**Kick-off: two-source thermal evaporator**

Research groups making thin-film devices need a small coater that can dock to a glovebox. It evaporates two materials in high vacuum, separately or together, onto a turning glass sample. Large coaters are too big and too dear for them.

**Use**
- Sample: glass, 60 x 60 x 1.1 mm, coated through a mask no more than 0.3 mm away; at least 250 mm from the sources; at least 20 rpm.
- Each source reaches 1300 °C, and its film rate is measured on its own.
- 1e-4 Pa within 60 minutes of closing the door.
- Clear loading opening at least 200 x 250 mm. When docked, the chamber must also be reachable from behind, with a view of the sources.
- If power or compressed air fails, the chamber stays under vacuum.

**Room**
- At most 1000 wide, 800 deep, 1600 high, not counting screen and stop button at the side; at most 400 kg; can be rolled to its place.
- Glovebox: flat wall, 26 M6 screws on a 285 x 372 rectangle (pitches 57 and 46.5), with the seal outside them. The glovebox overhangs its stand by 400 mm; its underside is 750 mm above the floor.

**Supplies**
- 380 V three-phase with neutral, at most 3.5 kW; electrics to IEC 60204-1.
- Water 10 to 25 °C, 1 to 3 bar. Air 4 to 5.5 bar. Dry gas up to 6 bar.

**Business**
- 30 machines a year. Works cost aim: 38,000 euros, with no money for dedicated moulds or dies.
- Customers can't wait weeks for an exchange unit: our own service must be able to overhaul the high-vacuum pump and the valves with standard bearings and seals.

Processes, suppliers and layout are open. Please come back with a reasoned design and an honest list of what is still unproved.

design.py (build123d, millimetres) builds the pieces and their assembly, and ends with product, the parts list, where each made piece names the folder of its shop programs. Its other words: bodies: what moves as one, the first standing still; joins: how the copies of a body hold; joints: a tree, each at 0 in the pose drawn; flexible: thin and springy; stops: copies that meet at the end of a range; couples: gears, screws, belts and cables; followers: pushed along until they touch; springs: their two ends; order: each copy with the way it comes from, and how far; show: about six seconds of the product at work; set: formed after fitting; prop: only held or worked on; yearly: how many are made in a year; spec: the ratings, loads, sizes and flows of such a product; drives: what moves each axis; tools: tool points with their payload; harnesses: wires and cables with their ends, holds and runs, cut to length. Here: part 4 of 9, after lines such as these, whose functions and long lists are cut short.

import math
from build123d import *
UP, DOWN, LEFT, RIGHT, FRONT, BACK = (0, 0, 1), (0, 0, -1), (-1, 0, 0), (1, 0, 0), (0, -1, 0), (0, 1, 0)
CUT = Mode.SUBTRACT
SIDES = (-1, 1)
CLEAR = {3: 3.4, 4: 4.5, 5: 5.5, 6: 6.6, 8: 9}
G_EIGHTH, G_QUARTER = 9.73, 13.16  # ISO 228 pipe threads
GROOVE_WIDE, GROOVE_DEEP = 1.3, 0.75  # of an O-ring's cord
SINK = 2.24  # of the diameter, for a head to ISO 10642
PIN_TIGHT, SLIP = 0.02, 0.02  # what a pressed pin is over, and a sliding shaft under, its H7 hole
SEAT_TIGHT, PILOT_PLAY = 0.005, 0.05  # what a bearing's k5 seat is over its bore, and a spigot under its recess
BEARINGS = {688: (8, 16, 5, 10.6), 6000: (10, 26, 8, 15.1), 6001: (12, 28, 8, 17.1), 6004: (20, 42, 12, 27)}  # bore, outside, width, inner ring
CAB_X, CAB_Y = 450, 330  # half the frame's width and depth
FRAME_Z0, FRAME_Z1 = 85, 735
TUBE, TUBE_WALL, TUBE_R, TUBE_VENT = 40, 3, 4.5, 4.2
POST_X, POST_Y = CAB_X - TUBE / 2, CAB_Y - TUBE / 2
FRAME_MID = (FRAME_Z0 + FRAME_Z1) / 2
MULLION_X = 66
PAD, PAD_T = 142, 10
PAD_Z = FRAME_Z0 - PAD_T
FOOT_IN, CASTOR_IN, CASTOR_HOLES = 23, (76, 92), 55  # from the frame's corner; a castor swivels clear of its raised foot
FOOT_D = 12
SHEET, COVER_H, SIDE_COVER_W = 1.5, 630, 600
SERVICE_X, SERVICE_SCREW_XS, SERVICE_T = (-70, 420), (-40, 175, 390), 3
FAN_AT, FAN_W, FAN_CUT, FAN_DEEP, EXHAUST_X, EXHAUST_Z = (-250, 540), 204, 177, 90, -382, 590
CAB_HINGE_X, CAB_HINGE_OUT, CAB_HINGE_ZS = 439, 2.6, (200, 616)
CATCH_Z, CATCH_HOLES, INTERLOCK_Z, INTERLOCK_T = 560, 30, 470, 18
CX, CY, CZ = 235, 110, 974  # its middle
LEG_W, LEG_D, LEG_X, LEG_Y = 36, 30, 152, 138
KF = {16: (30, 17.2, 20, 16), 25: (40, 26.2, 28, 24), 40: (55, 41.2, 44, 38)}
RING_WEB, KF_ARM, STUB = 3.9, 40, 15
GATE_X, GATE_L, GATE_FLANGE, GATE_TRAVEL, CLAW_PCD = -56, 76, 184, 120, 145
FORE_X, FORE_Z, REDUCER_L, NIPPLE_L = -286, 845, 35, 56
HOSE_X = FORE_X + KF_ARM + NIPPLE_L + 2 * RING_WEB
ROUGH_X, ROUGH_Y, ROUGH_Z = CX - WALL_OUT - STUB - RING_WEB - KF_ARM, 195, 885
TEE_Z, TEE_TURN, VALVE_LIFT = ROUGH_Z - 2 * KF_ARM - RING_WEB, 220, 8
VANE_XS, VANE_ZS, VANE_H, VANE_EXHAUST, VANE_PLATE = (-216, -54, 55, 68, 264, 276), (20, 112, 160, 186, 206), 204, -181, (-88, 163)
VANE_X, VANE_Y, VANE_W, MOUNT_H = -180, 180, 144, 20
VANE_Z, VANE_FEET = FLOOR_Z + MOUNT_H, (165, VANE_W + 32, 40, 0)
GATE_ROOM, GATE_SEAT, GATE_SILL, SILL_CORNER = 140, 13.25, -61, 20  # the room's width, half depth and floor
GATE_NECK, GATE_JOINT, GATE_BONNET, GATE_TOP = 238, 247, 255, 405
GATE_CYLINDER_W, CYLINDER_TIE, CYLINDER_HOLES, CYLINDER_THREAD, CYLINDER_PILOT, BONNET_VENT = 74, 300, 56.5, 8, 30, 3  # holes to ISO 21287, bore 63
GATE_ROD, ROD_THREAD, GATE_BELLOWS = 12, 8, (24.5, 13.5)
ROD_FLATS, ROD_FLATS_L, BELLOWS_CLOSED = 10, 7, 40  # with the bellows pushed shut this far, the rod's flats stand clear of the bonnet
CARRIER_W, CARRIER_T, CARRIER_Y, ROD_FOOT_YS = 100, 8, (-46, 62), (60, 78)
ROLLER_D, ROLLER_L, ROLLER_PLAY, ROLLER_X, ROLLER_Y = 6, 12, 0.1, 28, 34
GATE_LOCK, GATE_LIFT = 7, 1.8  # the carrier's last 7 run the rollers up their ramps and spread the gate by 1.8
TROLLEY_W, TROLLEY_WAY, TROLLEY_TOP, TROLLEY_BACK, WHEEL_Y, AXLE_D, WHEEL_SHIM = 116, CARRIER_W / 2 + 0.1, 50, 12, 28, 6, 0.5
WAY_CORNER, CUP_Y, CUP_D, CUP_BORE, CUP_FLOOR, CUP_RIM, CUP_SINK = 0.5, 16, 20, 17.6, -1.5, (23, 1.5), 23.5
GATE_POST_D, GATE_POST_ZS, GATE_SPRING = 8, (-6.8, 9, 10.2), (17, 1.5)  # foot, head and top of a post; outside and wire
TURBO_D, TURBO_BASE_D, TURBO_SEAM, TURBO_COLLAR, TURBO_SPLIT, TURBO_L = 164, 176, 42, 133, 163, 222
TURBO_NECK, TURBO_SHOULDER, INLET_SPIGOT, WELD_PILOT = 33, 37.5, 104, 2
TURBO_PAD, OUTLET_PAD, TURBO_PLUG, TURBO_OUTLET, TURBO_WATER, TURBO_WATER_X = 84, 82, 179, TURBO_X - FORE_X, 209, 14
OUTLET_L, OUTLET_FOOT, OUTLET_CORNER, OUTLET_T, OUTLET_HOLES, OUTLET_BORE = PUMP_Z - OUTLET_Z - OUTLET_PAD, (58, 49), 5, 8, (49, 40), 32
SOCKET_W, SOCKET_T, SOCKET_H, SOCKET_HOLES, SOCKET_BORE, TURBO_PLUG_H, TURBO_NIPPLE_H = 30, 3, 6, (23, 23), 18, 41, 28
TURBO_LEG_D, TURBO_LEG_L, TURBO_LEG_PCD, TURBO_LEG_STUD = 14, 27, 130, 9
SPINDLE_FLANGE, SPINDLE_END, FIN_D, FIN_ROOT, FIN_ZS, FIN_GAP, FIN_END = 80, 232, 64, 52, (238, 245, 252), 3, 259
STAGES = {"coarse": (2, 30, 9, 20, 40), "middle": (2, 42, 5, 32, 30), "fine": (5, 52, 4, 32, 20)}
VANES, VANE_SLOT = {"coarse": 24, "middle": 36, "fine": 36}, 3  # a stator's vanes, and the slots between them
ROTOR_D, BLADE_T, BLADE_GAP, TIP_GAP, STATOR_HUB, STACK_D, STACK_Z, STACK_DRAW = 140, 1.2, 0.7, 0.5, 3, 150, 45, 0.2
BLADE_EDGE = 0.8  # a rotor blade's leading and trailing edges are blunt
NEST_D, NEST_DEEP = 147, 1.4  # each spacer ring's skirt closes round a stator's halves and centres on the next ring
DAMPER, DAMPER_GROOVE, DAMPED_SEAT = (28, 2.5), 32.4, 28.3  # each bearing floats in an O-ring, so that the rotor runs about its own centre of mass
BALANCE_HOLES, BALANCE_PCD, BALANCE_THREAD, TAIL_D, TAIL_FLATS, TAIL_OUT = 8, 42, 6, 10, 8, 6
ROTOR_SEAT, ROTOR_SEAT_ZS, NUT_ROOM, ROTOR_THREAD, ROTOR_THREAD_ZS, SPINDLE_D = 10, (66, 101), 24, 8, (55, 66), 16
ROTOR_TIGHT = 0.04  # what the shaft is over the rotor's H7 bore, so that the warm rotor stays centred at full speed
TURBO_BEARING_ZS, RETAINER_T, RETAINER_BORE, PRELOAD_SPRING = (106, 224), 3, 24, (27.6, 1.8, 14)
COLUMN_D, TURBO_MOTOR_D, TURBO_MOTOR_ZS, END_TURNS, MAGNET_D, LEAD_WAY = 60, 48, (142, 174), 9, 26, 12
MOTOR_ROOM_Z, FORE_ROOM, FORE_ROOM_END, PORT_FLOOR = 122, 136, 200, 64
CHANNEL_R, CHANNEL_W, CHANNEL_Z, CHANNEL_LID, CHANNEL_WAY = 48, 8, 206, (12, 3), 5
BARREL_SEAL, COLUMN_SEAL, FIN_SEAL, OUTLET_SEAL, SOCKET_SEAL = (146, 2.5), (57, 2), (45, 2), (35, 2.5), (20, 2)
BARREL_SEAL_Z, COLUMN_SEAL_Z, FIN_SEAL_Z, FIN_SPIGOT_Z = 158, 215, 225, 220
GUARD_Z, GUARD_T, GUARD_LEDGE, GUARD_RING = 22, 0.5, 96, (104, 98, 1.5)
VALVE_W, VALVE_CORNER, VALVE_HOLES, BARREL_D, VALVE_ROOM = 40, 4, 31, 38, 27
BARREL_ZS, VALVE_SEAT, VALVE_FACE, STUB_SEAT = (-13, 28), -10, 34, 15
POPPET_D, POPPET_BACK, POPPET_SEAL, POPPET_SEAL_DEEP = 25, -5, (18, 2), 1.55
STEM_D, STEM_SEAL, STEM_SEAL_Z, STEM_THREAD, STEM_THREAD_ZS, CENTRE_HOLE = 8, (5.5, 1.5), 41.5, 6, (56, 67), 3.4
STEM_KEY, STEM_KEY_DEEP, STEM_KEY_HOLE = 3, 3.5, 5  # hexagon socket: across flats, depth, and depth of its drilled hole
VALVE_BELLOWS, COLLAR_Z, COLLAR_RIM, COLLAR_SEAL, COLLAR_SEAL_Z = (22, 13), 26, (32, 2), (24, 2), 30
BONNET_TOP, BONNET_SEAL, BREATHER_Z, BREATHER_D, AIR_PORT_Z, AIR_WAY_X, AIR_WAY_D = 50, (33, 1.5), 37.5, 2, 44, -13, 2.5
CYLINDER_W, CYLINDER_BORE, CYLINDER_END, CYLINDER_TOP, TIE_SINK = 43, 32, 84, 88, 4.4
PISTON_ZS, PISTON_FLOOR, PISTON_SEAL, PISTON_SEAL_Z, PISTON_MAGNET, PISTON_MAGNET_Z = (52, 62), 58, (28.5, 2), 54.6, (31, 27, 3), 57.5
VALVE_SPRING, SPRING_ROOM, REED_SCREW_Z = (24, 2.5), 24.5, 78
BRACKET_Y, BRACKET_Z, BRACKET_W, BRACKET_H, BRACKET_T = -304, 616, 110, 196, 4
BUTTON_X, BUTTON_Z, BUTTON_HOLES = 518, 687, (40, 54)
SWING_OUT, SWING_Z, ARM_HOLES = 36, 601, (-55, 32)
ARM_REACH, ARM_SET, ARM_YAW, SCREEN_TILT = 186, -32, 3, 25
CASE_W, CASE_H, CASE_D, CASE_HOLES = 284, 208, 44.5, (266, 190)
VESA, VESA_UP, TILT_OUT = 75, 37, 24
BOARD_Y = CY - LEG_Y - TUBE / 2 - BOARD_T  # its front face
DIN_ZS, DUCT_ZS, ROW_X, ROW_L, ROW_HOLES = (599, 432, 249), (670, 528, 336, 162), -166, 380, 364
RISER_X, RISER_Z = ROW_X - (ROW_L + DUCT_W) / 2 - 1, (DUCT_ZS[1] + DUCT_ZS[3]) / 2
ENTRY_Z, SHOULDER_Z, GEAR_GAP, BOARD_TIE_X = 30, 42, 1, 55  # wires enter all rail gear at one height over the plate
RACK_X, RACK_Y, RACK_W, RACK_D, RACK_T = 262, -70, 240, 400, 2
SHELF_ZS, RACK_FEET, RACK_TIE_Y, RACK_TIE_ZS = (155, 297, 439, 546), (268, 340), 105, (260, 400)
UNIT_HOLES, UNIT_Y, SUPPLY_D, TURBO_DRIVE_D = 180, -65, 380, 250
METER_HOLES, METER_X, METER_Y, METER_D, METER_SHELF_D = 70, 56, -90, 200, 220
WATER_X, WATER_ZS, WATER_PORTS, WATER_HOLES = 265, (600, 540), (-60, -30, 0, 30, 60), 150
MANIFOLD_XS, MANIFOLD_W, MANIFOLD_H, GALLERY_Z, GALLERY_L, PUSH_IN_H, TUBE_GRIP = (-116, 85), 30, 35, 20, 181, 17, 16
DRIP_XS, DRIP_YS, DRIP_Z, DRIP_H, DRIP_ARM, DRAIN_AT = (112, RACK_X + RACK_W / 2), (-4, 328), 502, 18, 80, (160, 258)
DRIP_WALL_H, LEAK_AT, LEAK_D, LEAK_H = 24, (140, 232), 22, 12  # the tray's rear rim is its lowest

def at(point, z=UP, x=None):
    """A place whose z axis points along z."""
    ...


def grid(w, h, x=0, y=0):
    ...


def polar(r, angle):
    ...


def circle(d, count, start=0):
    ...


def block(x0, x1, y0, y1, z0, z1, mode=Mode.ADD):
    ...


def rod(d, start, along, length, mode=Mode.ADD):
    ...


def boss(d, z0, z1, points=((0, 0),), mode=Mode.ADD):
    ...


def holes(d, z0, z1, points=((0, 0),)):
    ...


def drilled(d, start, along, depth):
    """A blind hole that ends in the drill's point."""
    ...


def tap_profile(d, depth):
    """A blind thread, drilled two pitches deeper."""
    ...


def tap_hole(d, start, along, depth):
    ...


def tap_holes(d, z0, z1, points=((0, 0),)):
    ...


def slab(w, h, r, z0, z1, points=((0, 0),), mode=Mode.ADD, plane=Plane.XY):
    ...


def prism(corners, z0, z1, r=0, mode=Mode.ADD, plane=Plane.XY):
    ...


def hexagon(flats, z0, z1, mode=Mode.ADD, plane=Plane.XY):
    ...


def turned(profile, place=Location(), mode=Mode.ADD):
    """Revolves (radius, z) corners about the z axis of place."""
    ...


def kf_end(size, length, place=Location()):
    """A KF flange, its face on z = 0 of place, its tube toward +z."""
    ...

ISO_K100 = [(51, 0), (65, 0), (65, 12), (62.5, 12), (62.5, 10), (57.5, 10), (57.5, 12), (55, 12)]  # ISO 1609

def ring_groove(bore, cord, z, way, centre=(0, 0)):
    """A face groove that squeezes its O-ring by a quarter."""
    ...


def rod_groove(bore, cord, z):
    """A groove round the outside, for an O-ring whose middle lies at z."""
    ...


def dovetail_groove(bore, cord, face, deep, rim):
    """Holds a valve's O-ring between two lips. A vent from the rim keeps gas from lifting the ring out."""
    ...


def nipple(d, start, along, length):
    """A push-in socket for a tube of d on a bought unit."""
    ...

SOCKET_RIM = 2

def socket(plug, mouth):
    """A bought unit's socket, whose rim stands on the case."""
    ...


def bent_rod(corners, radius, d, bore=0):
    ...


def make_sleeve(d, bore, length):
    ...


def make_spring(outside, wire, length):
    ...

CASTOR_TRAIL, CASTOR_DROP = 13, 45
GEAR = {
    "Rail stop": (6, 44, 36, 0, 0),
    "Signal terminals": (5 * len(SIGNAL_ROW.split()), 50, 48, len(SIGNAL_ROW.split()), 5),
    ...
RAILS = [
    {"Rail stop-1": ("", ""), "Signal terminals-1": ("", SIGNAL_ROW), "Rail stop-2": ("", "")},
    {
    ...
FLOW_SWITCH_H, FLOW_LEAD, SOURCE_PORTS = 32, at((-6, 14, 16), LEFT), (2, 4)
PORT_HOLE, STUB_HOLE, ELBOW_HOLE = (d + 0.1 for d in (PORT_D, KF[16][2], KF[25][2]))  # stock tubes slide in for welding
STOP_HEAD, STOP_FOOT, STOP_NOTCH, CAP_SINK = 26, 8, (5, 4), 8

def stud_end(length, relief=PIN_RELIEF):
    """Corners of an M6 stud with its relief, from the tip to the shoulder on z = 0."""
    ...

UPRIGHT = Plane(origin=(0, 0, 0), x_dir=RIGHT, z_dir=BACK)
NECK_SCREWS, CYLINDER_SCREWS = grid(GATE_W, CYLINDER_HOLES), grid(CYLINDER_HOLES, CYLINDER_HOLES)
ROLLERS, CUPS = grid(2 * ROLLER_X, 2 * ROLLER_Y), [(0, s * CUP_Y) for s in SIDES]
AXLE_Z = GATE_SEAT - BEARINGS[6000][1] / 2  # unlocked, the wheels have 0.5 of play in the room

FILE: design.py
def make_gate_trolley():
    x, corner = TROLLEY_W / 2, 19
    with BuildPart() as trolley:
        prism([(-x, TROLLEY_TOP), (-x, GATE_SILL + corner), (corner - x, GATE_SILL), (x - corner, GATE_SILL), (x, GATE_SILL + corner), (x, TROLLEY_TOP)], -CARRIER_T / 2, TROLLEY_BACK, r=4)
        block(-TROLLEY_WAY, TROLLEY_WAY, GATE_SILL, TROLLEY_TOP, -CARRIER_T / 2, ROLLER_D, CUT)
        fillet(trolley.edges().filter_by(Axis.Y).filter_by_position(Axis.Z, ROLLER_D - 1, ROLLER_D + 1), WAY_CORNER)
        holes(CUP_D, ROLLER_D, TROLLEY_BACK, CUPS)
        holes(CUP_SINK, TROLLEY_BACK - CUP_RIM[1], TROLLEY_BACK, CUPS)
        for s in SIDES:
            rod(AXLE_D, (-x, s * WHEEL_Y, AXLE_Z), RIGHT, TROLLEY_W, CUT)
    return trolley.part


def make_wheel_axle():
    """Its head guides the trolley between the body's edges."""
    bore, _, width, land = BEARINGS[6000]
    pin, seat, head, end = (AXLE_D + PIN_TIGHT) / 2, (bore - SLIP) / 2, land / 2 - 0.55, (GATE_ROOM - TROLLEY_W) / 2 - 0.2
    with BuildPart() as axle:
        turned([(0, -7.5), (pin - 0.5, -7.5), (pin, -6.5), (pin, 0), (seat, 0), (seat, WHEEL_SHIM + width), (head, WHEEL_SHIM + width), (head, end - 1), (head - 3, end), (0, end)])
    return axle.part


def make_spring_cup():
    r, rim, under, bottom, bore = (CUP_D + PIN_TIGHT) / 2, CUP_RIM[0] / 2, TROLLEY_BACK - CUP_RIM[1], GATE_LIFT - ROLLER_D, GATE_POST_D / 2
    with BuildPart() as cup:
        turned([(bore, bottom), (r - 0.5, bottom), (r, bottom + 1), (r, under), (rim, under), (rim, TROLLEY_BACK), (CUP_BORE / 2, TROLLEY_BACK), (CUP_BORE / 2, CUP_FLOOR), (bore, CUP_FLOOR)])
    return cup.part


def make_gate_post():
    (foot, under, top), r, head, bore = GATE_POST_ZS, (GATE_POST_D - PILOT_PLAY) / 2, CUP_BORE / 2 - 0.2, CLEAR[3] / 2
    with BuildPart() as post:
        turned([(bore, foot), (r, foot), (r, under), (head, under), (head, top), (SINK * 1.5, top), (bore, top - SINK * 1.5 + bore)])
    return post.part


def make_gate_spring():
    return make_spring(*GATE_SPRING, GATE_POST_ZS[1] - CUP_FLOOR)


GATE_AIR_YS = (GATE_BONNET + 45, GATE_BONNET + 95)
GATE_PISTON_Y, GATE_PISTON_T, GATE_SWITCH_L = GATE_BONNET + 10, 14, 24
GATE_SWITCH = at((18, GATE_PISTON_Y + (GATE_PISTON_T + GATE_SWITCH_L) / 2, -GATE_CYLINDER_W / 2 - 1), BACK)  # its lead's end

def make_gate_cylinder():
    with BuildPart() as cylinder:
        slab(GATE_CYLINDER_W, GATE_CYLINDER_W, 7, GATE_BONNET, GATE_TOP, plane=UPRIGHT)
        grooves = [(s * GATE_CYLINDER_W / 2, k) for s in SIDES for k in (-18, -6, 6, 18)]
        slab(4, 4, 0, GATE_BONNET, GATE_TOP, grooves + [(k, s * GATE_CYLINDER_W / 2) for s in SIDES for k in (-18, 18)], CUT, UPRIGHT)
        rod(CYLINDER_PILOT - PILOT_PLAY, (0, GATE_BONNET, 0), FRONT, 1.5)
        rod(GATE_ROD + 0.1, (0, GATE_JOINT, 0), BACK, 20, CUT)
        rod(63.1, (0, GATE_PISTON_Y, 0), BACK, GATE_TRAVEL + GATE_PISTON_T, CUT)
        for x, z in CYLINDER_SCREWS:
            rod(CYLINDER_THREAD, (x, GATE_BONNET, z), BACK, 16, CUT)
        for y, end in zip(GATE_AIR_YS, (GATE_PISTON_Y - 2, GATE_PISTON_Y + GATE_PISTON_T + GATE_TRAVEL + 2)):
            nipple(4, (36, y, 0), RIGHT, 14)
            rod(2, (33, y, 0), RIGHT, 12, CUT)
            block(33, 35.5, y, end, -1.2, 1.2, CUT)  # each port leads through the wall to its end of the bore
            block(24, 35.5, end, end + math.copysign(2.5, y - end), -1.2, 1.2, CUT)
        slab(4, 6, 0, -GATE_SWITCH_L, 0, plane=Plane(GATE_SWITCH))  # the switch lies in a groove, over the piston of the shut gate
    return cylinder.part


def make_gate_piston():
    foot = ROD_FOOT_YS[1]
    flats = foot + BELLOWS_CLOSED + GATE_BONNET - GATE_JOINT  # they never enter the cylinder
    with BuildPart() as piston:
        rod(ROD_THREAD, (0, foot, 0), FRONT, 8)
        rod(GATE_ROD, (0, foot, 0), BACK, GATE_PISTON_Y - foot)
        rod(63, (0, GATE_PISTON_Y, 0), BACK, GATE_PISTON_T)
        for s in SIDES:
            block(s * ROD_FLATS / 2, s * GATE_ROD, flats, flats + ROD_FLATS_L, -GATE_ROD, GATE_ROD, CUT)
    return piston.part


# The turbo pump. At 36,000 rpm the blades' tips run at 264 m/s; the bell's plain skirt bears 165 MPa, the hub 110 at its balancing holes.
def blade_rows():
    """Stage and both heights of each of the rotor's rows; a stator disc follows each."""
    rows, z = [], STACK_Z + BLADE_GAP
    for stage, (count, _, height, _, _) in STAGES.items():
        for _ in range(count):
            rows.append((stage, round(z, 1), round(z + height, 1)))
            z += 2 * (height + BLADE_GAP)
    return rows


ROTOR_ROWS = blade_rows()
STACK_BORE, STACK_END = ROTOR_D + 2 * TIP_GAP, ROTOR_ROWS[-1][2] + BLADE_GAP + STAGES["fine"][2]
BALANCE_Z = (ROTOR_ROWS[2][2] + ROTOR_ROWS[3][1]) / 2  # between the middle rows, where the hub is solid
BALANCE_RIM = circle(2 * STAGES["middle"][1], BALANCE_HOLES)
DAMPER_ZS = [z + BEARINGS[6001][2] / 2 for z in TURBO_BEARING_ZS]
BARREL_SCREWS, TURBO_LEGS = circle((STACK_D + TURBO_BASE_D) / 2, 8, 22.5), circle(TURBO_LEG_PCD, 4)
COLUMN_SCREWS, RETAINER_SCREWS = circle((FIN_D + SPINDLE_FLANGE) / 2, 6), circle(42, 3)
FIN_SCREWS, TURBO_MOTOR_L = circle(COLUMN_D - 3, 3, 30), TURBO_MOTOR_ZS[1] - TURBO_MOTOR_ZS[0]
CHANNEL_DAM = math.degrees(math.asin(TURBO_WATER_X / CHANNEL_R))


def blades(stage, z):
    """A row of flat blades from z up; they drive gas toward +z as they turn about -z, the way that tightens the rotor's nut."""
    _, root, height, count, angle = STAGES[stage]
    r0, r1 = root - 2, ROTOR_D / 2 + 1
    lean, half = height / 2 / math.tan(math.radians(angle)), BLADE_T / 2 / math.sin(math.radians(angle))
    land, (out, down) = lean + half - BLADE_EDGE / math.sin(math.radians(angle)), polar(BLADE_EDGE, 90 - angle)
    edge = [(land + out, height / 2 - down), (land, height / 2), (lean - half, height / 2)]
    with BuildSketch(*[Plane(Rot(0, 0, (k + 0.5) * 360 / count) * Plane.YZ.offset(r0).location) for k in range(count)]) as sections:
        Polygon(*[(s * u, z + height / 2 + s * v) for s in SIDES for u, v in edge], align=None)
    extrude(sections.sketch, r1 - r0)


def rotor_drum():
    """A bell that reaches down over the upper bearing."""
    (z0, z1), bell, top = ROTOR_SEAT_ZS, COLUMN_D / 2 + 1.5, ROTOR_ROWS[0][1]
    steps = [next(row[1] for row in ROTOR_ROWS if row[0] == stage) for stage in STAGES] + [ROTOR_ROWS[-1][2]]
    outside = [(sizes[1], z) for k, sizes in enumerate(STAGES.values()) for z in steps[k : k + 2]]
    skirt, waist = STAGES["middle"][1], steps[2] + 2
    inside = [(skirt, steps[3]), (skirt, waist + skirt - bell), (bell, waist), (bell, z1 + 2), (bell - 2, z1), (ROTOR_SEAT / 2, z1), (ROTOR_SEAT / 2, z0), (NUT_ROOM / 2, z0), (NUT_ROOM / 2, top)]
    turned(outside + inside)


def make_turbo_rotor():
    with BuildPart() as rotor:
        rotor_drum()
        # two planes of holes for the grub screws that balance it on its shaft; the upper ones also take a puller
        tap_holes(4, ROTOR_ROWS[0][1], ROTOR_ROWS[0][1] + 8, circle(BALANCE_PCD, BALANCE_HOLES))
        for x, y in BALANCE_RIM:
            turned(tap_profile(3, BALANCE_THREAD), at((x, y, BALANCE_Z), (-x, -y, 0), UP), CUT)
        for stage, z, _ in ROTOR_ROWS:
            blades(stage, z)
        boss(ROTOR_D, STACK_Z, STACK_END, mode=Mode.INTERSECT)
    return rotor.part


def vane_lean(stage, r):
    """Half the width of a stator's vane, seen along the axis."""
    half = math.pi / VANES[stage]
    return r * math.tan(half) - VANE_SLOT / 2 / math.cos(half)


def damper_groove(z):
    half = GROOVE_WIDE * DAMPER[1] / 2
    holes(DAMPER_GROOVE, z - half, z + half)


def stator_half(stage):
    """Its twisted vanes lean against the rotor's blades; the spacer rings clamp its rim."""
    (_, root, height, _, _), count = STAGES[stage], VANES[stage]
    bore = 2 * (root + TIP_GAP)
    with BuildPart() as vane:
        for r in (bore / 2 + 1, STACK_BORE / 2 + 1):
            with BuildSketch(Plane.YZ.offset(r)):
                lean = vane_lean(stage, r)
                Polygon((lean, 0), (lean, BLADE_T), (-lean, height), (-lean, height - BLADE_T), align=None)
        loft(ruled=True)
    with BuildPart() as half:
        boss(NEST_D - 0.1, 0, height)
        holes(STACK_BORE, 0, height)
        boss(bore + 2 * STATOR_HUB, 0, height)
        holes(bore, 0, height)
        block(-STACK_D, STACK_D, -STACK_D, 0, 0, height, CUT)
        with PolarLocations(0, count // 2, 180 / count, 180):
            add(vane.part)
    return half.part


def make_coarse_stator():
    return stator_half("coarse")


def make_middle_stator():
    return stator_half("middle")


def make_fine_stator():
    return stator_half("fine")


def spacer_ring(stage):
    stator = STAGES[stage][2]
    r, bore, spigot, height = (STACK_D - 0.1) / 2, STACK_BORE / 2, (NEST_D - PILOT_PLAY) / 2, stator + 2 * BLADE_GAP
    skirt = height + stator + NEST_DEEP - 0.2
    with BuildPart() as ring:
        turned([(bore, 0), (spigot, 0), (spigot, NEST_DEEP), (r, NEST_DEEP), (r, skirt), (NEST_D / 2, skirt), (NEST_D / 2, height), (bore, height)])
    return ring.part


def make_coarse_spacer():
    return spacer_ring("coarse")


def make_middle_spacer():
    return spacer_ring("middle")


def make_fine_spacer():
    return spacer_ring("fine")


def make_turbo_inlet():
    (bore, _), (neck, _), pilot, ledge = ISO_K100[0], ISO_K100[-1], (INLET_SPIGOT - 0.1) / 2, GUARD_LEDGE / 2
    groove, seat, ring, end = GUARD_RING[0] / 2, GUARD_Z + GUARD_T, GUARD_Z - GUARD_RING[2] - 0.1, TURBO_NECK + WELD_PILOT
    inside = [(bore - 1, end), (ledge, end - 2), (ledge, seat), (bore, seat), (bore, GUARD_Z), (groove, GUARD_Z), (groove, ring), (bore, ring)]
    with BuildPart() as inlet:
        turned(ISO_K100 + [(neck, TURBO_NECK), (pilot, TURBO_NECK), (pilot, end)] + inside)
    return inlet.part


def make_turbo_shoulder():
    r, neck, bore, pilot, end = TURBO_D / 2, ISO_K100[-1][0], INLET_SPIGOT / 2, (STACK_BORE - 0.1) / 2, TURBO_SEAM + WELD_PILOT
    outside = [(neck, TURBO_NECK), (neck + 7, TURBO_SHOULDER), (r - 3, TURBO_SHOULDER), (r, TURBO_SHOULDER + 3), (r, TURBO_SEAM), (pilot, TURBO_SEAM), (pilot, end)]
    with BuildPart() as shoulder:
        turned(outside + [(pilot - 3, end), (bore + 6, TURBO_SEAM - 1), (bore, TURBO_NECK + WELD_PILOT), (bore, TURBO_NECK)])
    return shoulder.part


def make_inlet_screen():
    slot, web = 4, 0.8
    with BuildPart() as screen:
        with BuildSketch():
            Circle(ISO_K100[0][0] - 0.2)
            for k in range(9):
                Circle(GUARD_LEDGE / 2 - 1 - k * (slot + web), mode=CUT)
                Circle(GUARD_LEDGE / 2 - 1 - k * (slot + web) - slot)
            for angle in (0, 60, 120):
                Rectangle(GUARD_LEDGE, 1.2, rotation=angle)
        extrude(amount=GUARD_T)
    return screen.part


def make_snap_ring():
    groove, bore, t = GUARD_RING
    with BuildPart() as clip:
        boss(groove, 0, t)
        holes(bore, 0, t)
        block(-6, 6, -groove, 0, 0, t, CUT)
    return clip.part


def make_turbo_barrel():
    """It ends short of the base, so that its screws draw the stack of stators tight."""
    r, collar, bore, end = TURBO_D / 2, TURBO_BASE_D / 2, STACK_D / 2, TURBO_SPLIT - STACK_DRAW
    outside = [(r, TURBO_SEAM), (r, TURBO_COLLAR), (collar - 2, TURBO_COLLAR + 2), (collar, TURBO_COLLAR + 4), (collar, end)]
    with BuildPart() as barrel:
        turned(outside + [(bore + 0.8, end), (bore, end - 2), (bore, STACK_Z), (STACK_BORE / 2, STACK_Z), (STACK_BORE / 2, TURBO_SEAM)])
        tap_holes(6, end, end - 13, BARREL_SCREWS)
    return barrel.part


def make_turbo_base():
    r, spigot, room, bore = TURBO_BASE_D / 2, (STACK_D - PILOT_PLAY) / 2, FORE_ROOM / 2, COLUMN_D / 2
    (lid_w, lid_t), nest = CHANNEL_LID, (NEST_D - PILOT_PLAY) / 2
    outside = [(nest, STACK_END), (nest, STACK_END + NEST_DEEP), (spigot, STACK_END + NEST_DEEP), (spigot, TURBO_SPLIT), (r, TURBO_SPLIT), (r, TURBO_L - 1), (r - 1, TURBO_L)]
    with BuildPart() as base:
        turned(outside + [(bore + 0.8, TURBO_L), (bore, TURBO_L - 2), (bore, FORE_ROOM_END), (room, FORE_ROOM_END), (room, STACK_END)])
        rod_groove(*BARREL_SEAL, BARREL_SEAL_Z)
        holes(CLEAR[6], TURBO_SPLIT, TURBO_L, BARREL_SCREWS)
        tap_holes(4, TURBO_L, TURBO_L - 12, COLUMN_SCREWS)
        tap_holes(6, TURBO_L, TURBO_L - TURBO_LEG_STUD - 2, TURBO_LEGS)
        for s, pad, z, port, screw, pattern in ((1, OUTLET_PAD, TURBO_OUTLET, OUTLET_BORE, 4, OUTLET_HOLES), (-1, TURBO_PAD, TURBO_PLUG, SOCKET_BORE, 3, SOCKET_HOLES)):
            block(-r, r, s * pad, s * r, TURBO_SPLIT, TURBO_L, CUT)
            rod(port, (0, s * PORT_FLOOR, z), (0, s, 0), r, CUT)
            for x, height in grid(*pattern, 0, z):
                tap_hole(screw, (x, s * pad, height), (0, -s, 0), screw + 6)
        with BuildSketch(Plane.XY.offset(CHANNEL_Z)):  # the water runs once round the motor's housing
            SlotArc(Edge.make_circle(CHANNEL_R, start_angle=CHANNEL_DAM - 90, end_angle=270 - CHANNEL_DAM), CHANNEL_W)
        extrude(amount=TURBO_L - CHANNEL_Z, dir=UP, mode=CUT)
        turned([(CHANNEL_R + s * lid_w / 2, z) for s, z in ((-1, TURBO_L), (1, TURBO_L), (1, TURBO_L - lid_t), (-1, TURBO_L - lid_t))], mode=CUT)
        for s in SIDES:
            mouth = (s * TURBO_WATER_X, -TURBO_PAD, TURBO_WATER)
            tap_hole(G_EIGHTH, mouth, BACK, 8)
            drilled(CHANNEL_WAY, mouth, BACK, TURBO_PAD - CHANNEL_R + 2)
    return base.part


def make_channel_lid():
    wide, t = CHANNEL_LID
    return make_sleeve(2 * CHANNEL_R + wide - 0.3, 2 * CHANNEL_R - wide + 0.3, t)


def make_motor_housing():
    width = BEARINGS[6001][2] + PILOT_PLAY
    r, flange, seat, bore, clear = (COLUMN_D - SLIP) / 2, SPINDLE_FLANGE / 2, DAMPED_SEAT / 2, TURBO_MOTOR_D / 2, RETAINER_BORE / 2
    top, iron = TURBO_BEARING_ZS[0], TURBO_MOTOR_ZS[0]
    inside = [(bore + 0.8, SPINDLE_END), (bore, SPINDLE_END - 2), (bore, iron), (bore - 1, iron), (bore - 1, MOTOR_ROOM_Z), (clear, MOTOR_ROOM_Z), (clear, top + width), (seat, top + width), (seat, top + 0.5), (seat + 0.3, top)]
    with BuildPart() as housing:
        turned([(r - 1, top), (r, top + 2), (r, TURBO_L), (flange, TURBO_L), (flange, SPINDLE_END)] + inside)
        rod_groove(*COLUMN_SEAL, COLUMN_SEAL_Z)
        damper_groove(DAMPER_ZS[0])
        holes(CLEAR[4], TURBO_L, SPINDLE_END, COLUMN_SCREWS)
        tap_holes(3, SPINDLE_END, SPINDLE_END - 9, FIN_SCREWS)
        tap_holes(3, top, top + 8, RETAINER_SCREWS)
        rod(LEAD_WAY, (0, 0, TURBO_PLUG), FRONT, r, CUT)
    return housing.part


def make_bearing_retainer():
    with BuildPart() as retainer:
        boss(COLUMN_D - 6, 0, RETAINER_T)
        holes(RETAINER_BORE, 0, RETAINER_T)
        with Locations(*[(x, y, RETAINER_T) for x, y in RETAINER_SCREWS]):
            CounterSinkHole(CLEAR[3] / 2, SINK * 3 / 2, counter_sink_angle=90)
    return retainer.part


def make_finned_cap():
    """Holds and cools the lower bearing, which slides in it under its spring."""
    r, root, spigot, seat = FIN_D / 2, FIN_ROOT / 2, (TURBO_MOTOR_D - SLIP) / 2, DAMPED_SEAT / 2
    z, floor = FIN_SPIGOT_Z, SPINDLE_END + PRELOAD_SPRING[2]
    with BuildPart() as cap:
        turned([(0, floor), (seat, floor), (seat, z + 1), (seat + 0.5, z), (spigot - 0.5, z), (spigot, z + 1), (spigot, SPINDLE_END), (r, SPINDLE_END), (r, FIN_END - 1), (r - 1, FIN_END), (0, FIN_END)])
        rod_groove(*FIN_SEAL, FIN_SEAL_Z)
        damper_groove(DAMPER_ZS[1])
        for z in FIN_ZS:
            turned([(root, z), (r, z), (r, z + FIN_GAP), (root, z + FIN_GAP)], mode=CUT)
        holes(CLEAR[3], SPINDLE_END, FIN_END, FIN_SCREWS)
    return cap.part


def make_preload_spring():
    return make_spring(*PRELOAD_SPRING)


def make_turbo_shaft():
    (tip, relief), (upper, lower), (bore, _, width, _) = ROTOR_THREAD_ZS, TURBO_BEARING_ZS, BEARINGS[6001]
    stud, seat, journal, r, step = ROTOR_THREAD / 2, (ROTOR_SEAT + ROTOR_TIGHT) / 2, (bore + SEAT_TIGHT) / 2, (SPINDLE_D - PILOT_PLAY) / 2, ROTOR_SEAT_ZS[1] + 1
    nose = [(0, tip), (stud - 0.8, tip), (stud, tip + 0.8), (stud, relief), (stud - 0.9, relief), (stud - 0.9, relief + 3), (seat - 0.3, relief + 3), (seat, relief + 4), (seat, step), (journal - 0.3, step), (journal, step + 1)]
    with BuildPart() as shaft:
        turned(nose + [(journal, upper + width), (r, upper + width), (r, lower), (journal, lower), (journal, lower + width - 0.5), (journal - 0.3, lower + width), (0, lower + width)])
        boss(TAIL_D, SPINDLE_END, SPINDLE_END + TAIL_OUT)  # the press bears here, and a spanner holds it against the rotor's nut
        for s in SIDES:
            block(s * TAIL_FLATS / 2, s * TAIL_D, -TAIL_D, TAIL_D, SPINDLE_END + 1, SPINDLE_END + TAIL_OUT, CUT)
    return shaft.part


def make_rotor_sleeve():
    return make_sleeve(SPINDLE_D, BEARINGS[6001][0] + PILOT_PLAY, TURBO_BEARING_ZS[0] - ROTOR_SEAT_ZS[1])


def make_end_turns():
    with BuildPart() as turns:
        boss(TURBO_MOTOR_D - 4, 0, END_TURNS)
        holes(MAGNET_D + 3, 0, END_TURNS)
        fillet(turns.edges().group_by(Axis.Z)[-1], 2)
    return turns.part


def make_rotor_nut():
    with BuildPart() as nut:  # DIN 6927
        boss(17.9, 0, 1.5)
        hexagon(13, 0, 9.4)
        holes(ROTOR_THREAD, 0, 9.4)
    return nut.part


def make_turbo_outlet():
    with BuildPart() as outlet:
        slab(*OUTLET_FOOT, OUTLET_CORNER, 0, OUTLET_T)
        kf_end(40, OUTLET_L - OUTLET_T, at((0, 0, OUTLET_L), DOWN))
        holes(OUTLET_BORE, 0, OUTLET_T)
        ring_groove(*OUTLET_SEAL, 0, 1)
        holes(CLEAR[4], 0, OUTLET_T, grid(*OUTLET_HOLES))
    return outlet.part


def make_turbo_leg():
    r = TURBO_LEG_D / 2
    with BuildPart() as leg:
        turned(stud_end(TURBO_LEG_STUD) + [(r, 0), (r, TURBO_LEG_L), (0, TURBO_LEG_L)])
        tap_holes(6, TURBO_LEG_L, TURBO_LEG_L - TURBO_LEG_STUD - 2)
    return leg.part


def make_turbo_foot():
    with BuildPart() as foot:
        boss(18, 0, 24)
        fillet(foot.edges().group_by(Axis.Z)[-1], 3)
        boss(6, -TURBO_LEG_STUD, 0)
    return foot.part


def make_turbo_socket():
    with BuildPart() as body:
        slab(SOCKET_W, SOCKET_W, 3, 0, SOCKET_T)
        boss(26, SOCKET_T, SOCKET_H)
        ring_groove(*SOCKET_SEAL, 0, 1)
        holes(CLEAR[3], 0, SOCKET_T, grid(*SOCKET_HOLES))
    return body.part


def make_turbo_plug():
    with BuildPart() as plug:
        turned([(0, 0), (15, 0), (15, 14), (13, 15), (13, 30), (11, 33), (0, 33)])
        holes(2, 0, 14, circle(31, 16))
        slab(18, 31, 4, 33, TURBO_PLUG_H)
    return plug.part


def make_turbo_nipple():
    with BuildPart() as fitting:
        boss(G_EIGHTH, -6, 0)
        hexagon(18, 0, 18)
        boss(14, 18, TURBO_NIPPLE_H)
        holes(4, -6, TURBO_NIPPLE_H)
        holes(6, TURBO_NIPPLE_H - TUBE_GRIP, TURBO_NIPPLE_H)
    return fitting.part


def make_reducer():
    with BuildPart() as reducer:
        kf_end(16, 8)
        kf_end(40, 7, at((0, 0, REDUCER_L), DOWN))
        turned([(8, 8), (10, 8), (22, REDUCER_L - 7), (19, REDUCER_L - 7)])
    return reducer.part


def make_foreline_pipe():
    with BuildPart() as pipe:
        kf_end(16, NIPPLE_L / 2)
        kf_end(16, NIPPLE_L / 2, at((0, 0, NIPPLE_L), DOWN))
    return pipe.part


# The angle valve: the seat toward -z, the side port toward +x. Its spring shuts it; air under the piston opens it.
VALVE_SCREWS = grid(VALVE_HOLES, VALVE_HOLES)


def make_valve_body():
    with BuildPart() as body:
        kf_end(16, KF_ARM + VALVE_SEAT, Pos(0, 0, -KF_ARM))
        boss(BARREL_D, *BARREL_ZS)
        slab(VALVE_W, VALVE_W, VALVE_CORNER, BARREL_ZS[1], VALVE_FACE)
        holes(KF[16][3], BARREL_ZS[0], VALVE_SEAT)
        turned([(0, VALVE_SEAT), (VALVE_ROOM / 2, VALVE_SEAT), (VALVE_ROOM / 2, VALVE_FACE - 2), (VALVE_ROOM / 2 + 0.8, VALVE_FACE), (0, VALVE_FACE)], mode=CUT)
        rod(KF[16][3], (0, 0, 0), RIGHT, BARREL_D, CUT)
        rod(STUB_HOLE, (STUB_SEAT, 0, 0), RIGHT, BARREL_D, CUT)
        holes(4, BARREL_ZS[1], VALVE_FACE, VALVE_SCREWS)
    return body.part


def make_valve_stub():
    with BuildPart() as stub:
        kf_end(16, KF_ARM - STUB_SEAT)
    return stub.part


def make_valve_poppet():
    r, stem, pin, end = POPPET_D / 2, (STEM_D - PILOT_PLAY) / 2, STEM_THREAD / 2, STEM_THREAD_ZS[1]
    with BuildPart() as poppet:
        turned([(0, VALVE_SEAT), (r, VALVE_SEAT), (r, POPPET_BACK), (stem, POPPET_BACK), (stem, PISTON_ZS[0]), (pin, PISTON_ZS[0]), (pin, end - 0.6), (pin - 0.6, end), (CENTRE_HOLE / 2, end), (0, end - CENTRE_HOLE / 2)])
        drilled(STEM_KEY - 0.1, (0, 0, end), DOWN, STEM_KEY_HOLE)
        hexagon(STEM_KEY, end - STEM_KEY_DEEP, end, CUT)  # a key holds the stem against the piston's nut, so that the bellows is not twisted
        rod_groove(*STEM_SEAL, STEM_SEAL_Z)
        dovetail_groove(*POPPET_SEAL, VALVE_SEAT, POPPET_SEAL_DEEP, POPPET_D)
    return poppet.part


def make_valve_bellows():
    return make_sleeve(*VALVE_BELLOWS, COLLAR_Z - POPPET_BACK)


def make_bellows_collar():
    with BuildPart() as collar:
        boss(VALVE_ROOM - PILOT_PLAY, COLLAR_Z, VALVE_FACE)
        boss(COLLAR_RIM[0] - 0.2, VALVE_FACE, VALVE_FACE + COLLAR_RIM[1])
        holes(VALVE_BELLOWS[1], COLLAR_Z, VALVE_FACE + COLLAR_RIM[1])
        rod_groove(*COLLAR_SEAL, COLLAR_SEAL_Z)
    return collar.part


def make_valve_bonnet():
    with BuildPart() as bonnet:
        slab(VALVE_W, VALVE_W, VALVE_CORNER, VALVE_FACE, BONNET_TOP)
        boss(CYLINDER_BORE - PILOT_PLAY, BONNET_TOP, BONNET_TOP + 1)
        ring_groove(*BONNET_SEAL, BONNET_TOP, -1)
        holes(COLLAR_RIM[0], VALVE_FACE, VALVE_FACE + COLLAR_RIM[1])
        holes(VALVE_BELLOWS[1], VALVE_FACE, BREATHER_Z + 1.5)
        holes(STEM_D, VALVE_FACE, BONNET_TOP + 1)
        holes(CLEAR[4], VALVE_FACE, BONNET_TOP, VALVE_SCREWS)
        rod(BREATHER_D, (0, 0, BREATHER_Z), RIGHT, VALVE_W, CUT)  # the bellows breathes here
        tap_hole(5, (-VALVE_W / 2, 0, AIR_PORT_Z), RIGHT, 6)
        drilled(AIR_WAY_D, (AIR_WAY_X, 0, BONNET_TOP + 1), DOWN, BONNET_TOP + 1 - AIR_PORT_Z)
    return bonnet.part


def make_valve_piston():
    _, root, wide = PISTON_MAGNET
    with BuildPart() as piston:
        boss(CYLINDER_BORE - 0.2, *PISTON_ZS)
        holes(STEM_THREAD + PILOT_PLAY, *PISTON_ZS)
        holes(SPRING_ROOM, PISTON_FLOOR, PISTON_ZS[1])
        rod_groove(*PISTON_SEAL, PISTON_SEAL_Z)
        turned([(root / 2, 0), (CYLINDER_BORE / 2, 0), (CYLINDER_BORE / 2, wide), (root / 2, wide)], Pos(0, 0, PISTON_MAGNET_Z), CUT)
    return piston.part


def make_valve_spring():
    return make_spring(*VALVE_SPRING, CYLINDER_END - PISTON_FLOOR)


def make_valve_cylinder():
    r, room, stop = CYLINDER_BORE / 2, SPRING_ROOM / 2, PISTON_ZS[1] + VALVE_LIFT
    with BuildPart() as cylinder:
        slab(CYLINDER_W, CYLINDER_W, 5, BONNET_TOP, CYLINDER_TOP)
        turned([(0, BONNET_TOP), (r + 0.3, BONNET_TOP), (r, BONNET_TOP + 0.5), (r, stop), (room, stop), (room, CYLINDER_END), (0, CYLINDER_END)], mode=CUT)
        holes(5, CYLINDER_END, CYLINDER_TOP)
        holes(CLEAR[4], BONNET_TOP, CYLINDER_TOP, VALVE_SCREWS)
        holes(CAP_SINK, CYLINDER_TOP - TIE_SINK, CYLINDER_TOP, VALVE_SCREWS)
        tap_hole(3, (CYLINDER_W / 2, 0, REED_SCREW_Z), LEFT, 6)
    return cylinder.part


REED_T, REED_END = 5, 18


def make_reed_switch():
    with BuildPart() as switch:
        slab(REED_END + 5, 9, 1, 0, REED_T, [((REED_END - 5) / 2, 0)])
        holes(CLEAR[3], 0, REED_T)
    return switch.part


def make_tee():
    with BuildPart() as tee:
        for way in (UP, DOWN, RIGHT):
            kf_end(16, 10, at(Vector(way) * KF_ARM, -Vector(way)))
        boss(20, -30, 30)
        rod(19.8, (0, 0, 0), RIGHT, 30)
        holes(16, -30, 30)
        rod(15.8, (0, 0, 0), RIGHT, 30, CUT)
    return tee.part


TEE_WAY, CUFF = Vector(*polar(1, TEE_TURN), 0), 14
TEE_AT, HOSE_AT = Vector(ROUGH_X, ROUGH_Y, TEE_Z), Vector(HOSE_X, CY, FORE_Z)
HOSE_END = TEE_AT + TEE_WAY * (KF_ARM + RING_WEB) - HOSE_AT
HOSE_MIDDLE = Vector(0.55 * HOSE_END.X, 0.25 * HOSE_END.Y, 0.28 * HOSE_END.Z)


def corrugated(path, folds, across):
    """A metal hose of 18 bore along the path, which nowhere runs along across."""
    parts = [k / (2 * folds) for k in range(2 * folds + 1)]
    planes = [Plane(path @ part, x_dir=Vector(across).cross(path % part), z_dir=path % part) for part in parts]
    for radii, mode in (((9.6, 12), Mode.ADD), ((9.1, 11.5), CUT)):
        add(Solid.make_loft([Wire.make_circle(radii[k % 2], plane) for k, plane in enumerate(planes)], ruled=True), mode=mode)


def make_foreline_hose():
    """From the foreline pipe, at the origin, to the tee."""
    with BuildPart() as hose:
        corrugated(Edge.make_spline([Vector(CUFF, 0, 0), HOSE_MIDDLE, HOSE_END + TEE_WAY * CUFF], [Vector(RIGHT), -TEE_WAY]), 34, UP)
        kf_end(16, CUFF + 0.3, at((0, 0, 0), RIGHT))
        kf_end(16, CUFF + 0.3, at(HOSE_END, TEE_WAY, UP))
    return hose.part


def make_pump_hose():
    """From the vane pump, at the origin, up through the deck to the tee."""
    top, cuff = TEE_AT - (VANE_X, VANE_Y, VANE_Z + VANE_H + KF_ARM + 2 * RING_WEB), 2 * CUFF
    bore, tube = KF[16][3] / 2, KF[16][2] / 2
    with BuildPart() as hose:
        corrugated(Edge.make_spline([Vector(0, 0, cuff), top - (0, 0, cuff)], [Vector(UP), Vector(UP)]), 56, BACK)
        kf_end(25, CUFF)
        turned([(KF[25][3] / 2, CUFF), (KF[25][2] / 2, CUFF), (tube, cuff - 4), (tube, cuff + 0.3), (bore, cuff + 0.3), (bore, cuff - 4)])
        kf_end(16, cuff + 0.3, at(top, DOWN))
    return hose.part


def make_vane_pump():
    """Foot plate, pump housing and finned oil box."""
    (end, box, lug, motor, _, _), (low, _, _, high, _), (x0, x1), half = VANE_XS, VANE_ZS, VANE_PLATE, VANE_W / 2
    with BuildPart() as pump:
        block(end, box, 3 - half, half - 3, low + 5, high)
        fillet(pump.edges().filter_by_position(Axis.X, end, box - 1), 8)
        slab(18, 7.5, 0, end, box - 4, [(s * half, 60 + 12.5 * k) for s in SIDES for k in range(7)], CUT, Plane.YZ)
        slab(12, 22, 0, end, box - 26, [(s * half, z) for s in SIDES for z in (41, 154)], CUT, Plane.YZ)
        slab(VANE_W, high - low - 2, 10, box, lug, [(0, (low + high) / 2 + 3)], plane=Plane.YZ)
        slab(VANE_W - 4, high - low - 4, 10, lug, motor, [(0, (low + high) / 2 + 3)], plane=Plane.YZ)
        slab(x1 - x0, VANE_FEET[1] + 30, 12, 0, low - 1, [((x0 + x1) / 2, 0)])
        slab(18, VANE_W - 30, 2, low - 1, low + 5, [(x, 0) for x in (-15, 18, 45)])
        holes(CLEAR[8], 0, 8, grid(*VANE_FEET))
        holes(24, 8, low, grid(*VANE_FEET))
        slab(36, 70, 17, lug - 4, lug, [(0, high + 16)], plane=Plane.YZ)  # lifting eye
        rod(20, (lug - 4, 0, high + 34), RIGHT, 4, CUT)
        rod(34, (end, 0, 100), LEFT, 2)  # sight glass
        boss(26, high, high + 4, [(-135, 0)])  # filler
        for x in (0, VANE_EXHAUST):
            kf_end(25, VANE_H - high, at((x, 0, VANE_H), DOWN))
    return pump.part


VANE_GLAND = (200, VANE_W / 2 + 12, VANE_ZS[1] + 4)


def make_vane_motor():
    """The motor in its casing, under a hood with the switch."""
    (_, _, _, x0, hood, end), (low, skirt, high, _, top), half = VANE_XS, VANE_ZS, VANE_W / 2
    x, y, z = VANE_GLAND
    with BuildPart() as motor:
        block(x0, hood, -half, half, skirt, top)
        fillet(motor.edges().filter_by(lambda edge: edge.center().X > x0 + 1 and edge.center().Z > skirt + 1), 11)
        block(x0, end, 2 - half, half - 2, low, high)
        fillet(motor.edges().group_by(Axis.X)[-1], 10)
        for s in SIDES:
            side = Plane.XZ.offset(-s * half)
            slab(148, 88, 12, -4, 4, [(x0, top)], CUT, side)
            slab(90, 42, 4, -14, 14, [(x0, top)], CUT, side)
            slab(2 * hood, 1.5, 0, -1, 1, [(0, 145)], CUT, side)
        slab(37, 27, 3, half, half + 2, [(218, 168)], plane=Plane.XZ)
        slab(27, 19, 1, half + 2, half + 5, [(218, 168)], plane=Plane.XZ)
        block(x - 14, x + 14, half - 2, y + 12, z + 16, z + 44)
        rod(20, VANE_GLAND, UP, 16)
    return motor.part


def make_pump_mount():
    with BuildPart() as mount:
        boss(30, 0, MOUNT_H)
        boss(8, -16, 0)
        holes(8, MOUNT_H - 10, MOUNT_H)
    return mount.part


FILTER_H = 134


def make_mist_filter():
    with BuildPart() as case:
        kf_end(25, 24)
        turned([(12, 24), (30, 24), (34, 28), (34, 112), (30, 116), (10, 116), (10, FILTER_H), (6, FILTER_H), (6, FILTER_H - TUBE_GRIP), (4, FILTER_H - TUBE_GRIP), (4, 110), (12, 110)])
    return case.part


def make_ion_gauge():
    with BuildPart() as gauge:
        kf_end(25, 12)
        turned([(12, 12), (17, 12), (17, 58), (17.6, 58), (17.6, 71), (0, 71), (0, 56), (12, 56)])
    return gauge.part


def make_ion_plug():
    with BuildPart() as plug:
        turned([(0, 71), (16.5, 71), (16.5, 94), (13, 102), (5, 102), (4, 108), (0, 108)])
    return plug.part


BOOT_TOP, BOOT_WAY, BOOT_L = Vector(28, 2, 99), Vector(0.28, 0.28, -1).normalized(), 40


def make_collector_boot():
    with BuildPart() as boot:
        bent_rod([(9, 0, 102), (9, 0, 110), BOOT_TOP - BOOT_WAY * 7, BOOT_TOP + BOOT_WAY], 5, 2)
        turned([(0, 0), (4, 0), (5, 3), (5, 28), (3, BOOT_L), (0, BOOT_L)], Plane(BOOT_TOP, z_dir=BOOT_WAY).location)
    return boot.part


def make_pirani_gauge():
    with BuildPart() as gauge:
        kf_end(16, 12)
        turned([(8, 12), (12, 12), (12, 24), (13.5, 24), (13.5, 31), (0, 31), (0, 26), (8, 26)])
    return gauge.part


def make_pirani_collar():
    with BuildPart() as collar:
        boss(29, 31, 38)
    return collar.part


def make_pirani_head():
    with BuildPart() as head:
        turned([(0, 38), (14, 38), (14, 51), (17.5, 51), (17.5, 73), (15, 76), (11, 76), (11, 82), (0, 82)])
    return head.part


# The fill valve's flange lies on z = 0, its coil toward +x, its gas inlet toward -y.
FILL_SEAT = 32


FILL_PORT = "M8 3", at((46 + SOCKET_RIM, 0, FILL_SEAT), RIGHT)
FILL_PINS = ("4", "3")  # the coil's plus and 0 V, to ISO 20401

def make_fill_valve():
    with BuildPart() as valve:
        kf_end(16, 20)
        slab(24, 24, 2, 20, 44)
        rod(22, (12, 0, FILL_SEAT), RIGHT, 34)
        socket(*FILL_PORT)
        nipple(6, (0, -12, FILL_SEAT + 5), FRONT, 13)
        holes(4, 20, FILL_SEAT + 7)
        rod(3.5, (0, 0, FILL_SEAT + 5), FRONT, 20, CUT)
        rod(6.1, (-4, 0, FILL_SEAT - 2), RIGHT, 37, CUT)
    return valve.part


def make_fill_plunger():
    with BuildPart() as plunger:
        rod(6, (-4, 0, FILL_SEAT - 2), RIGHT, 30)
    return plunger.part


# Places
def on(place, points, z=0):
    return [place * Pos(x, y, z) for x, y in points]


def over(places, *heights):
    return [place * Pos(0, 0, z) for place in places for z in heights]


def copies(piece, places):
    return [place * piece for place in places]


def level(z):
    """On the chamber's upright axis."""
    return Pos(CX, CY, z)


def panel_in(x, z):
    return at((x, CAB_Y, z), FRONT)


def panel_out(x, z):
    return at((x, CAB_Y + SERVICE_T, z), BACK)


def kind_of(copy):
    return copy.rsplit("-", 1)[0]


def in_a_row(rail, devices):
    widths = [GEAR[kind_of(copy)][0] + GEAR_GAP for copy in devices]
    return [(copy, rail * Pos(sum(widths[:k]) + (widths[k] - sum(widths)) / 2, 0)) for k, copy in enumerate(devices)]


def gear_places(kind):
    return [place for copy, place in GEAR_AT.items() if kind_of(copy) == kind]


def radial(r, z):
    """For a set screw whose top lies at r on the +x side."""
    return at((r, 0, z), RIGHT)


FLIP = Rot(180, 0, 0)
CORNERS = [Pos(a * CAB_X, b * CAB_Y) * Rot(0, 0, 90 * k) for k, (a, b) in enumerate(((-1, -1), (1, -1), (1, 1), (-1, 1)))]
FEET = [c * Pos(FOOT_IN, FOOT_IN) for c in CORNERS]
PADS = [c * (at((0, 0, FRAME_Z0), DOWN, BACK) if k % 2 else Pos(0, 0, PAD_Z)) for k, c in enumerate(CORNERS)]
FOOT_LOCKS = [pad * at((FOOT_IN - FOOT_D / 2, FOOT_IN, PAD_T / 2), LEFT) for pad in PADS]
CASTORS = [Pos(x, y, PAD_Z) * Rot(0, 0, 180 * (x > 0)) for x, y in grid(2 * (CAB_X - CASTOR_IN[0]), 2 * (CAB_Y - CASTOR_IN[1]))]
AXLES = [c * at((CASTOR_TRAIL, 0, -CASTOR_DROP), BACK) for c in CASTORS]
SIDE_COVERS = [at((s * CAB_X, 0, FRAME_MID), (s, 0, 0), (0, s, 0)) for s in SIDES]
CAB_HINGES = [Pos(s * CAB_HINGE_X, -CAB_Y - CAB_HINGE_OUT, z) * Rot(0, 180 * (s > 0), 0) for s in SIDES for z in CAB_HINGE_ZS]
CATCHES = [at((MULLION_X + s * TUBE / 2, -POST_Y, CATCH_Z), (s, 0, 0), FRONT) for s in SIDES]
INTERLOCK = at((MULLION_X - TUBE / 2, -POST_Y, INTERLOCK_Z), LEFT, FRONT)
FAN, EXHAUST = (at((x, CAB_Y + SHEET, z), BACK) for x, z in (FAN_AT, (EXHAUST_X, EXHAUST_Z)))
BUTTON = at((BUTTON_X, BRACKET_Y, BUTTON_Z), FRONT)
SWING = Pos(BUTTON_X, BRACKET_Y - SWING_OUT, SWING_Z)
LINK = SWING * Rot(0, 0, ARM_YAW)
TILT = LINK * Pos(ARM_REACH, ARM_SET) * Rot(90 - SCREEN_TILT, 0, 0) * Rot(0, 180, 0)
ARM_HEAD = TILT * Pos(0, 0, -TILT_OUT)
CASE = ARM_HEAD * Pos(0, -VESA_UP, -CASE_D)
DIN, DUCTS = ([at((ROW_X, BOARD_Y, z), FRONT) for z in heights] for heights in (DIN_ZS, DUCT_ZS))
RISER = at((RISER_X, BOARD_Y, RISER_Z), FRONT, UP)
GEAR_AT = {copy: place for rail, devices in zip(DIN, RAILS) for copy, place in in_a_row(rail, devices)}
SHELVES, METER_SHELF = [Pos(RACK_X, RACK_Y, z) for z in SHELF_ZS[:3]], Pos(RACK_X, RACK_Y + METER_Y, SHELF_ZS[3])
TURBO_DRIVE, GAUGE_METER, FILM_METER = SHELVES[2] * Pos(0, UNIT_Y), METER_SHELF * Pos(-METER_X, 0), METER_SHELF * Pos(METER_X, 0)
MANIFOLDS = [panel_in(WATER_X, z) for z in WATER_ZS]
DRAIN, LEAK = at((*DRAIN_AT, DRIP_Z), DOWN), Pos(*LEAK_AT, DRIP_Z + SHEET)
FLOW_SWITCHES = [MANIFOLDS[1] * Pos(WATER_PORTS[k], 0, MANIFOLD_H) for k in SOURCE_PORTS]
WATER_FITTINGS = [m * Pos(x, 0, MANIFOLD_H + FLOW_SWITCH_H * (row == 1 and k in SOURCE_PORTS)) for row, m in enumerate(MANIFOLDS) for k, x in enumerate(WATER_PORTS)]
BEAM_YS = [CY + s * LEG_Y for s in SIDES]
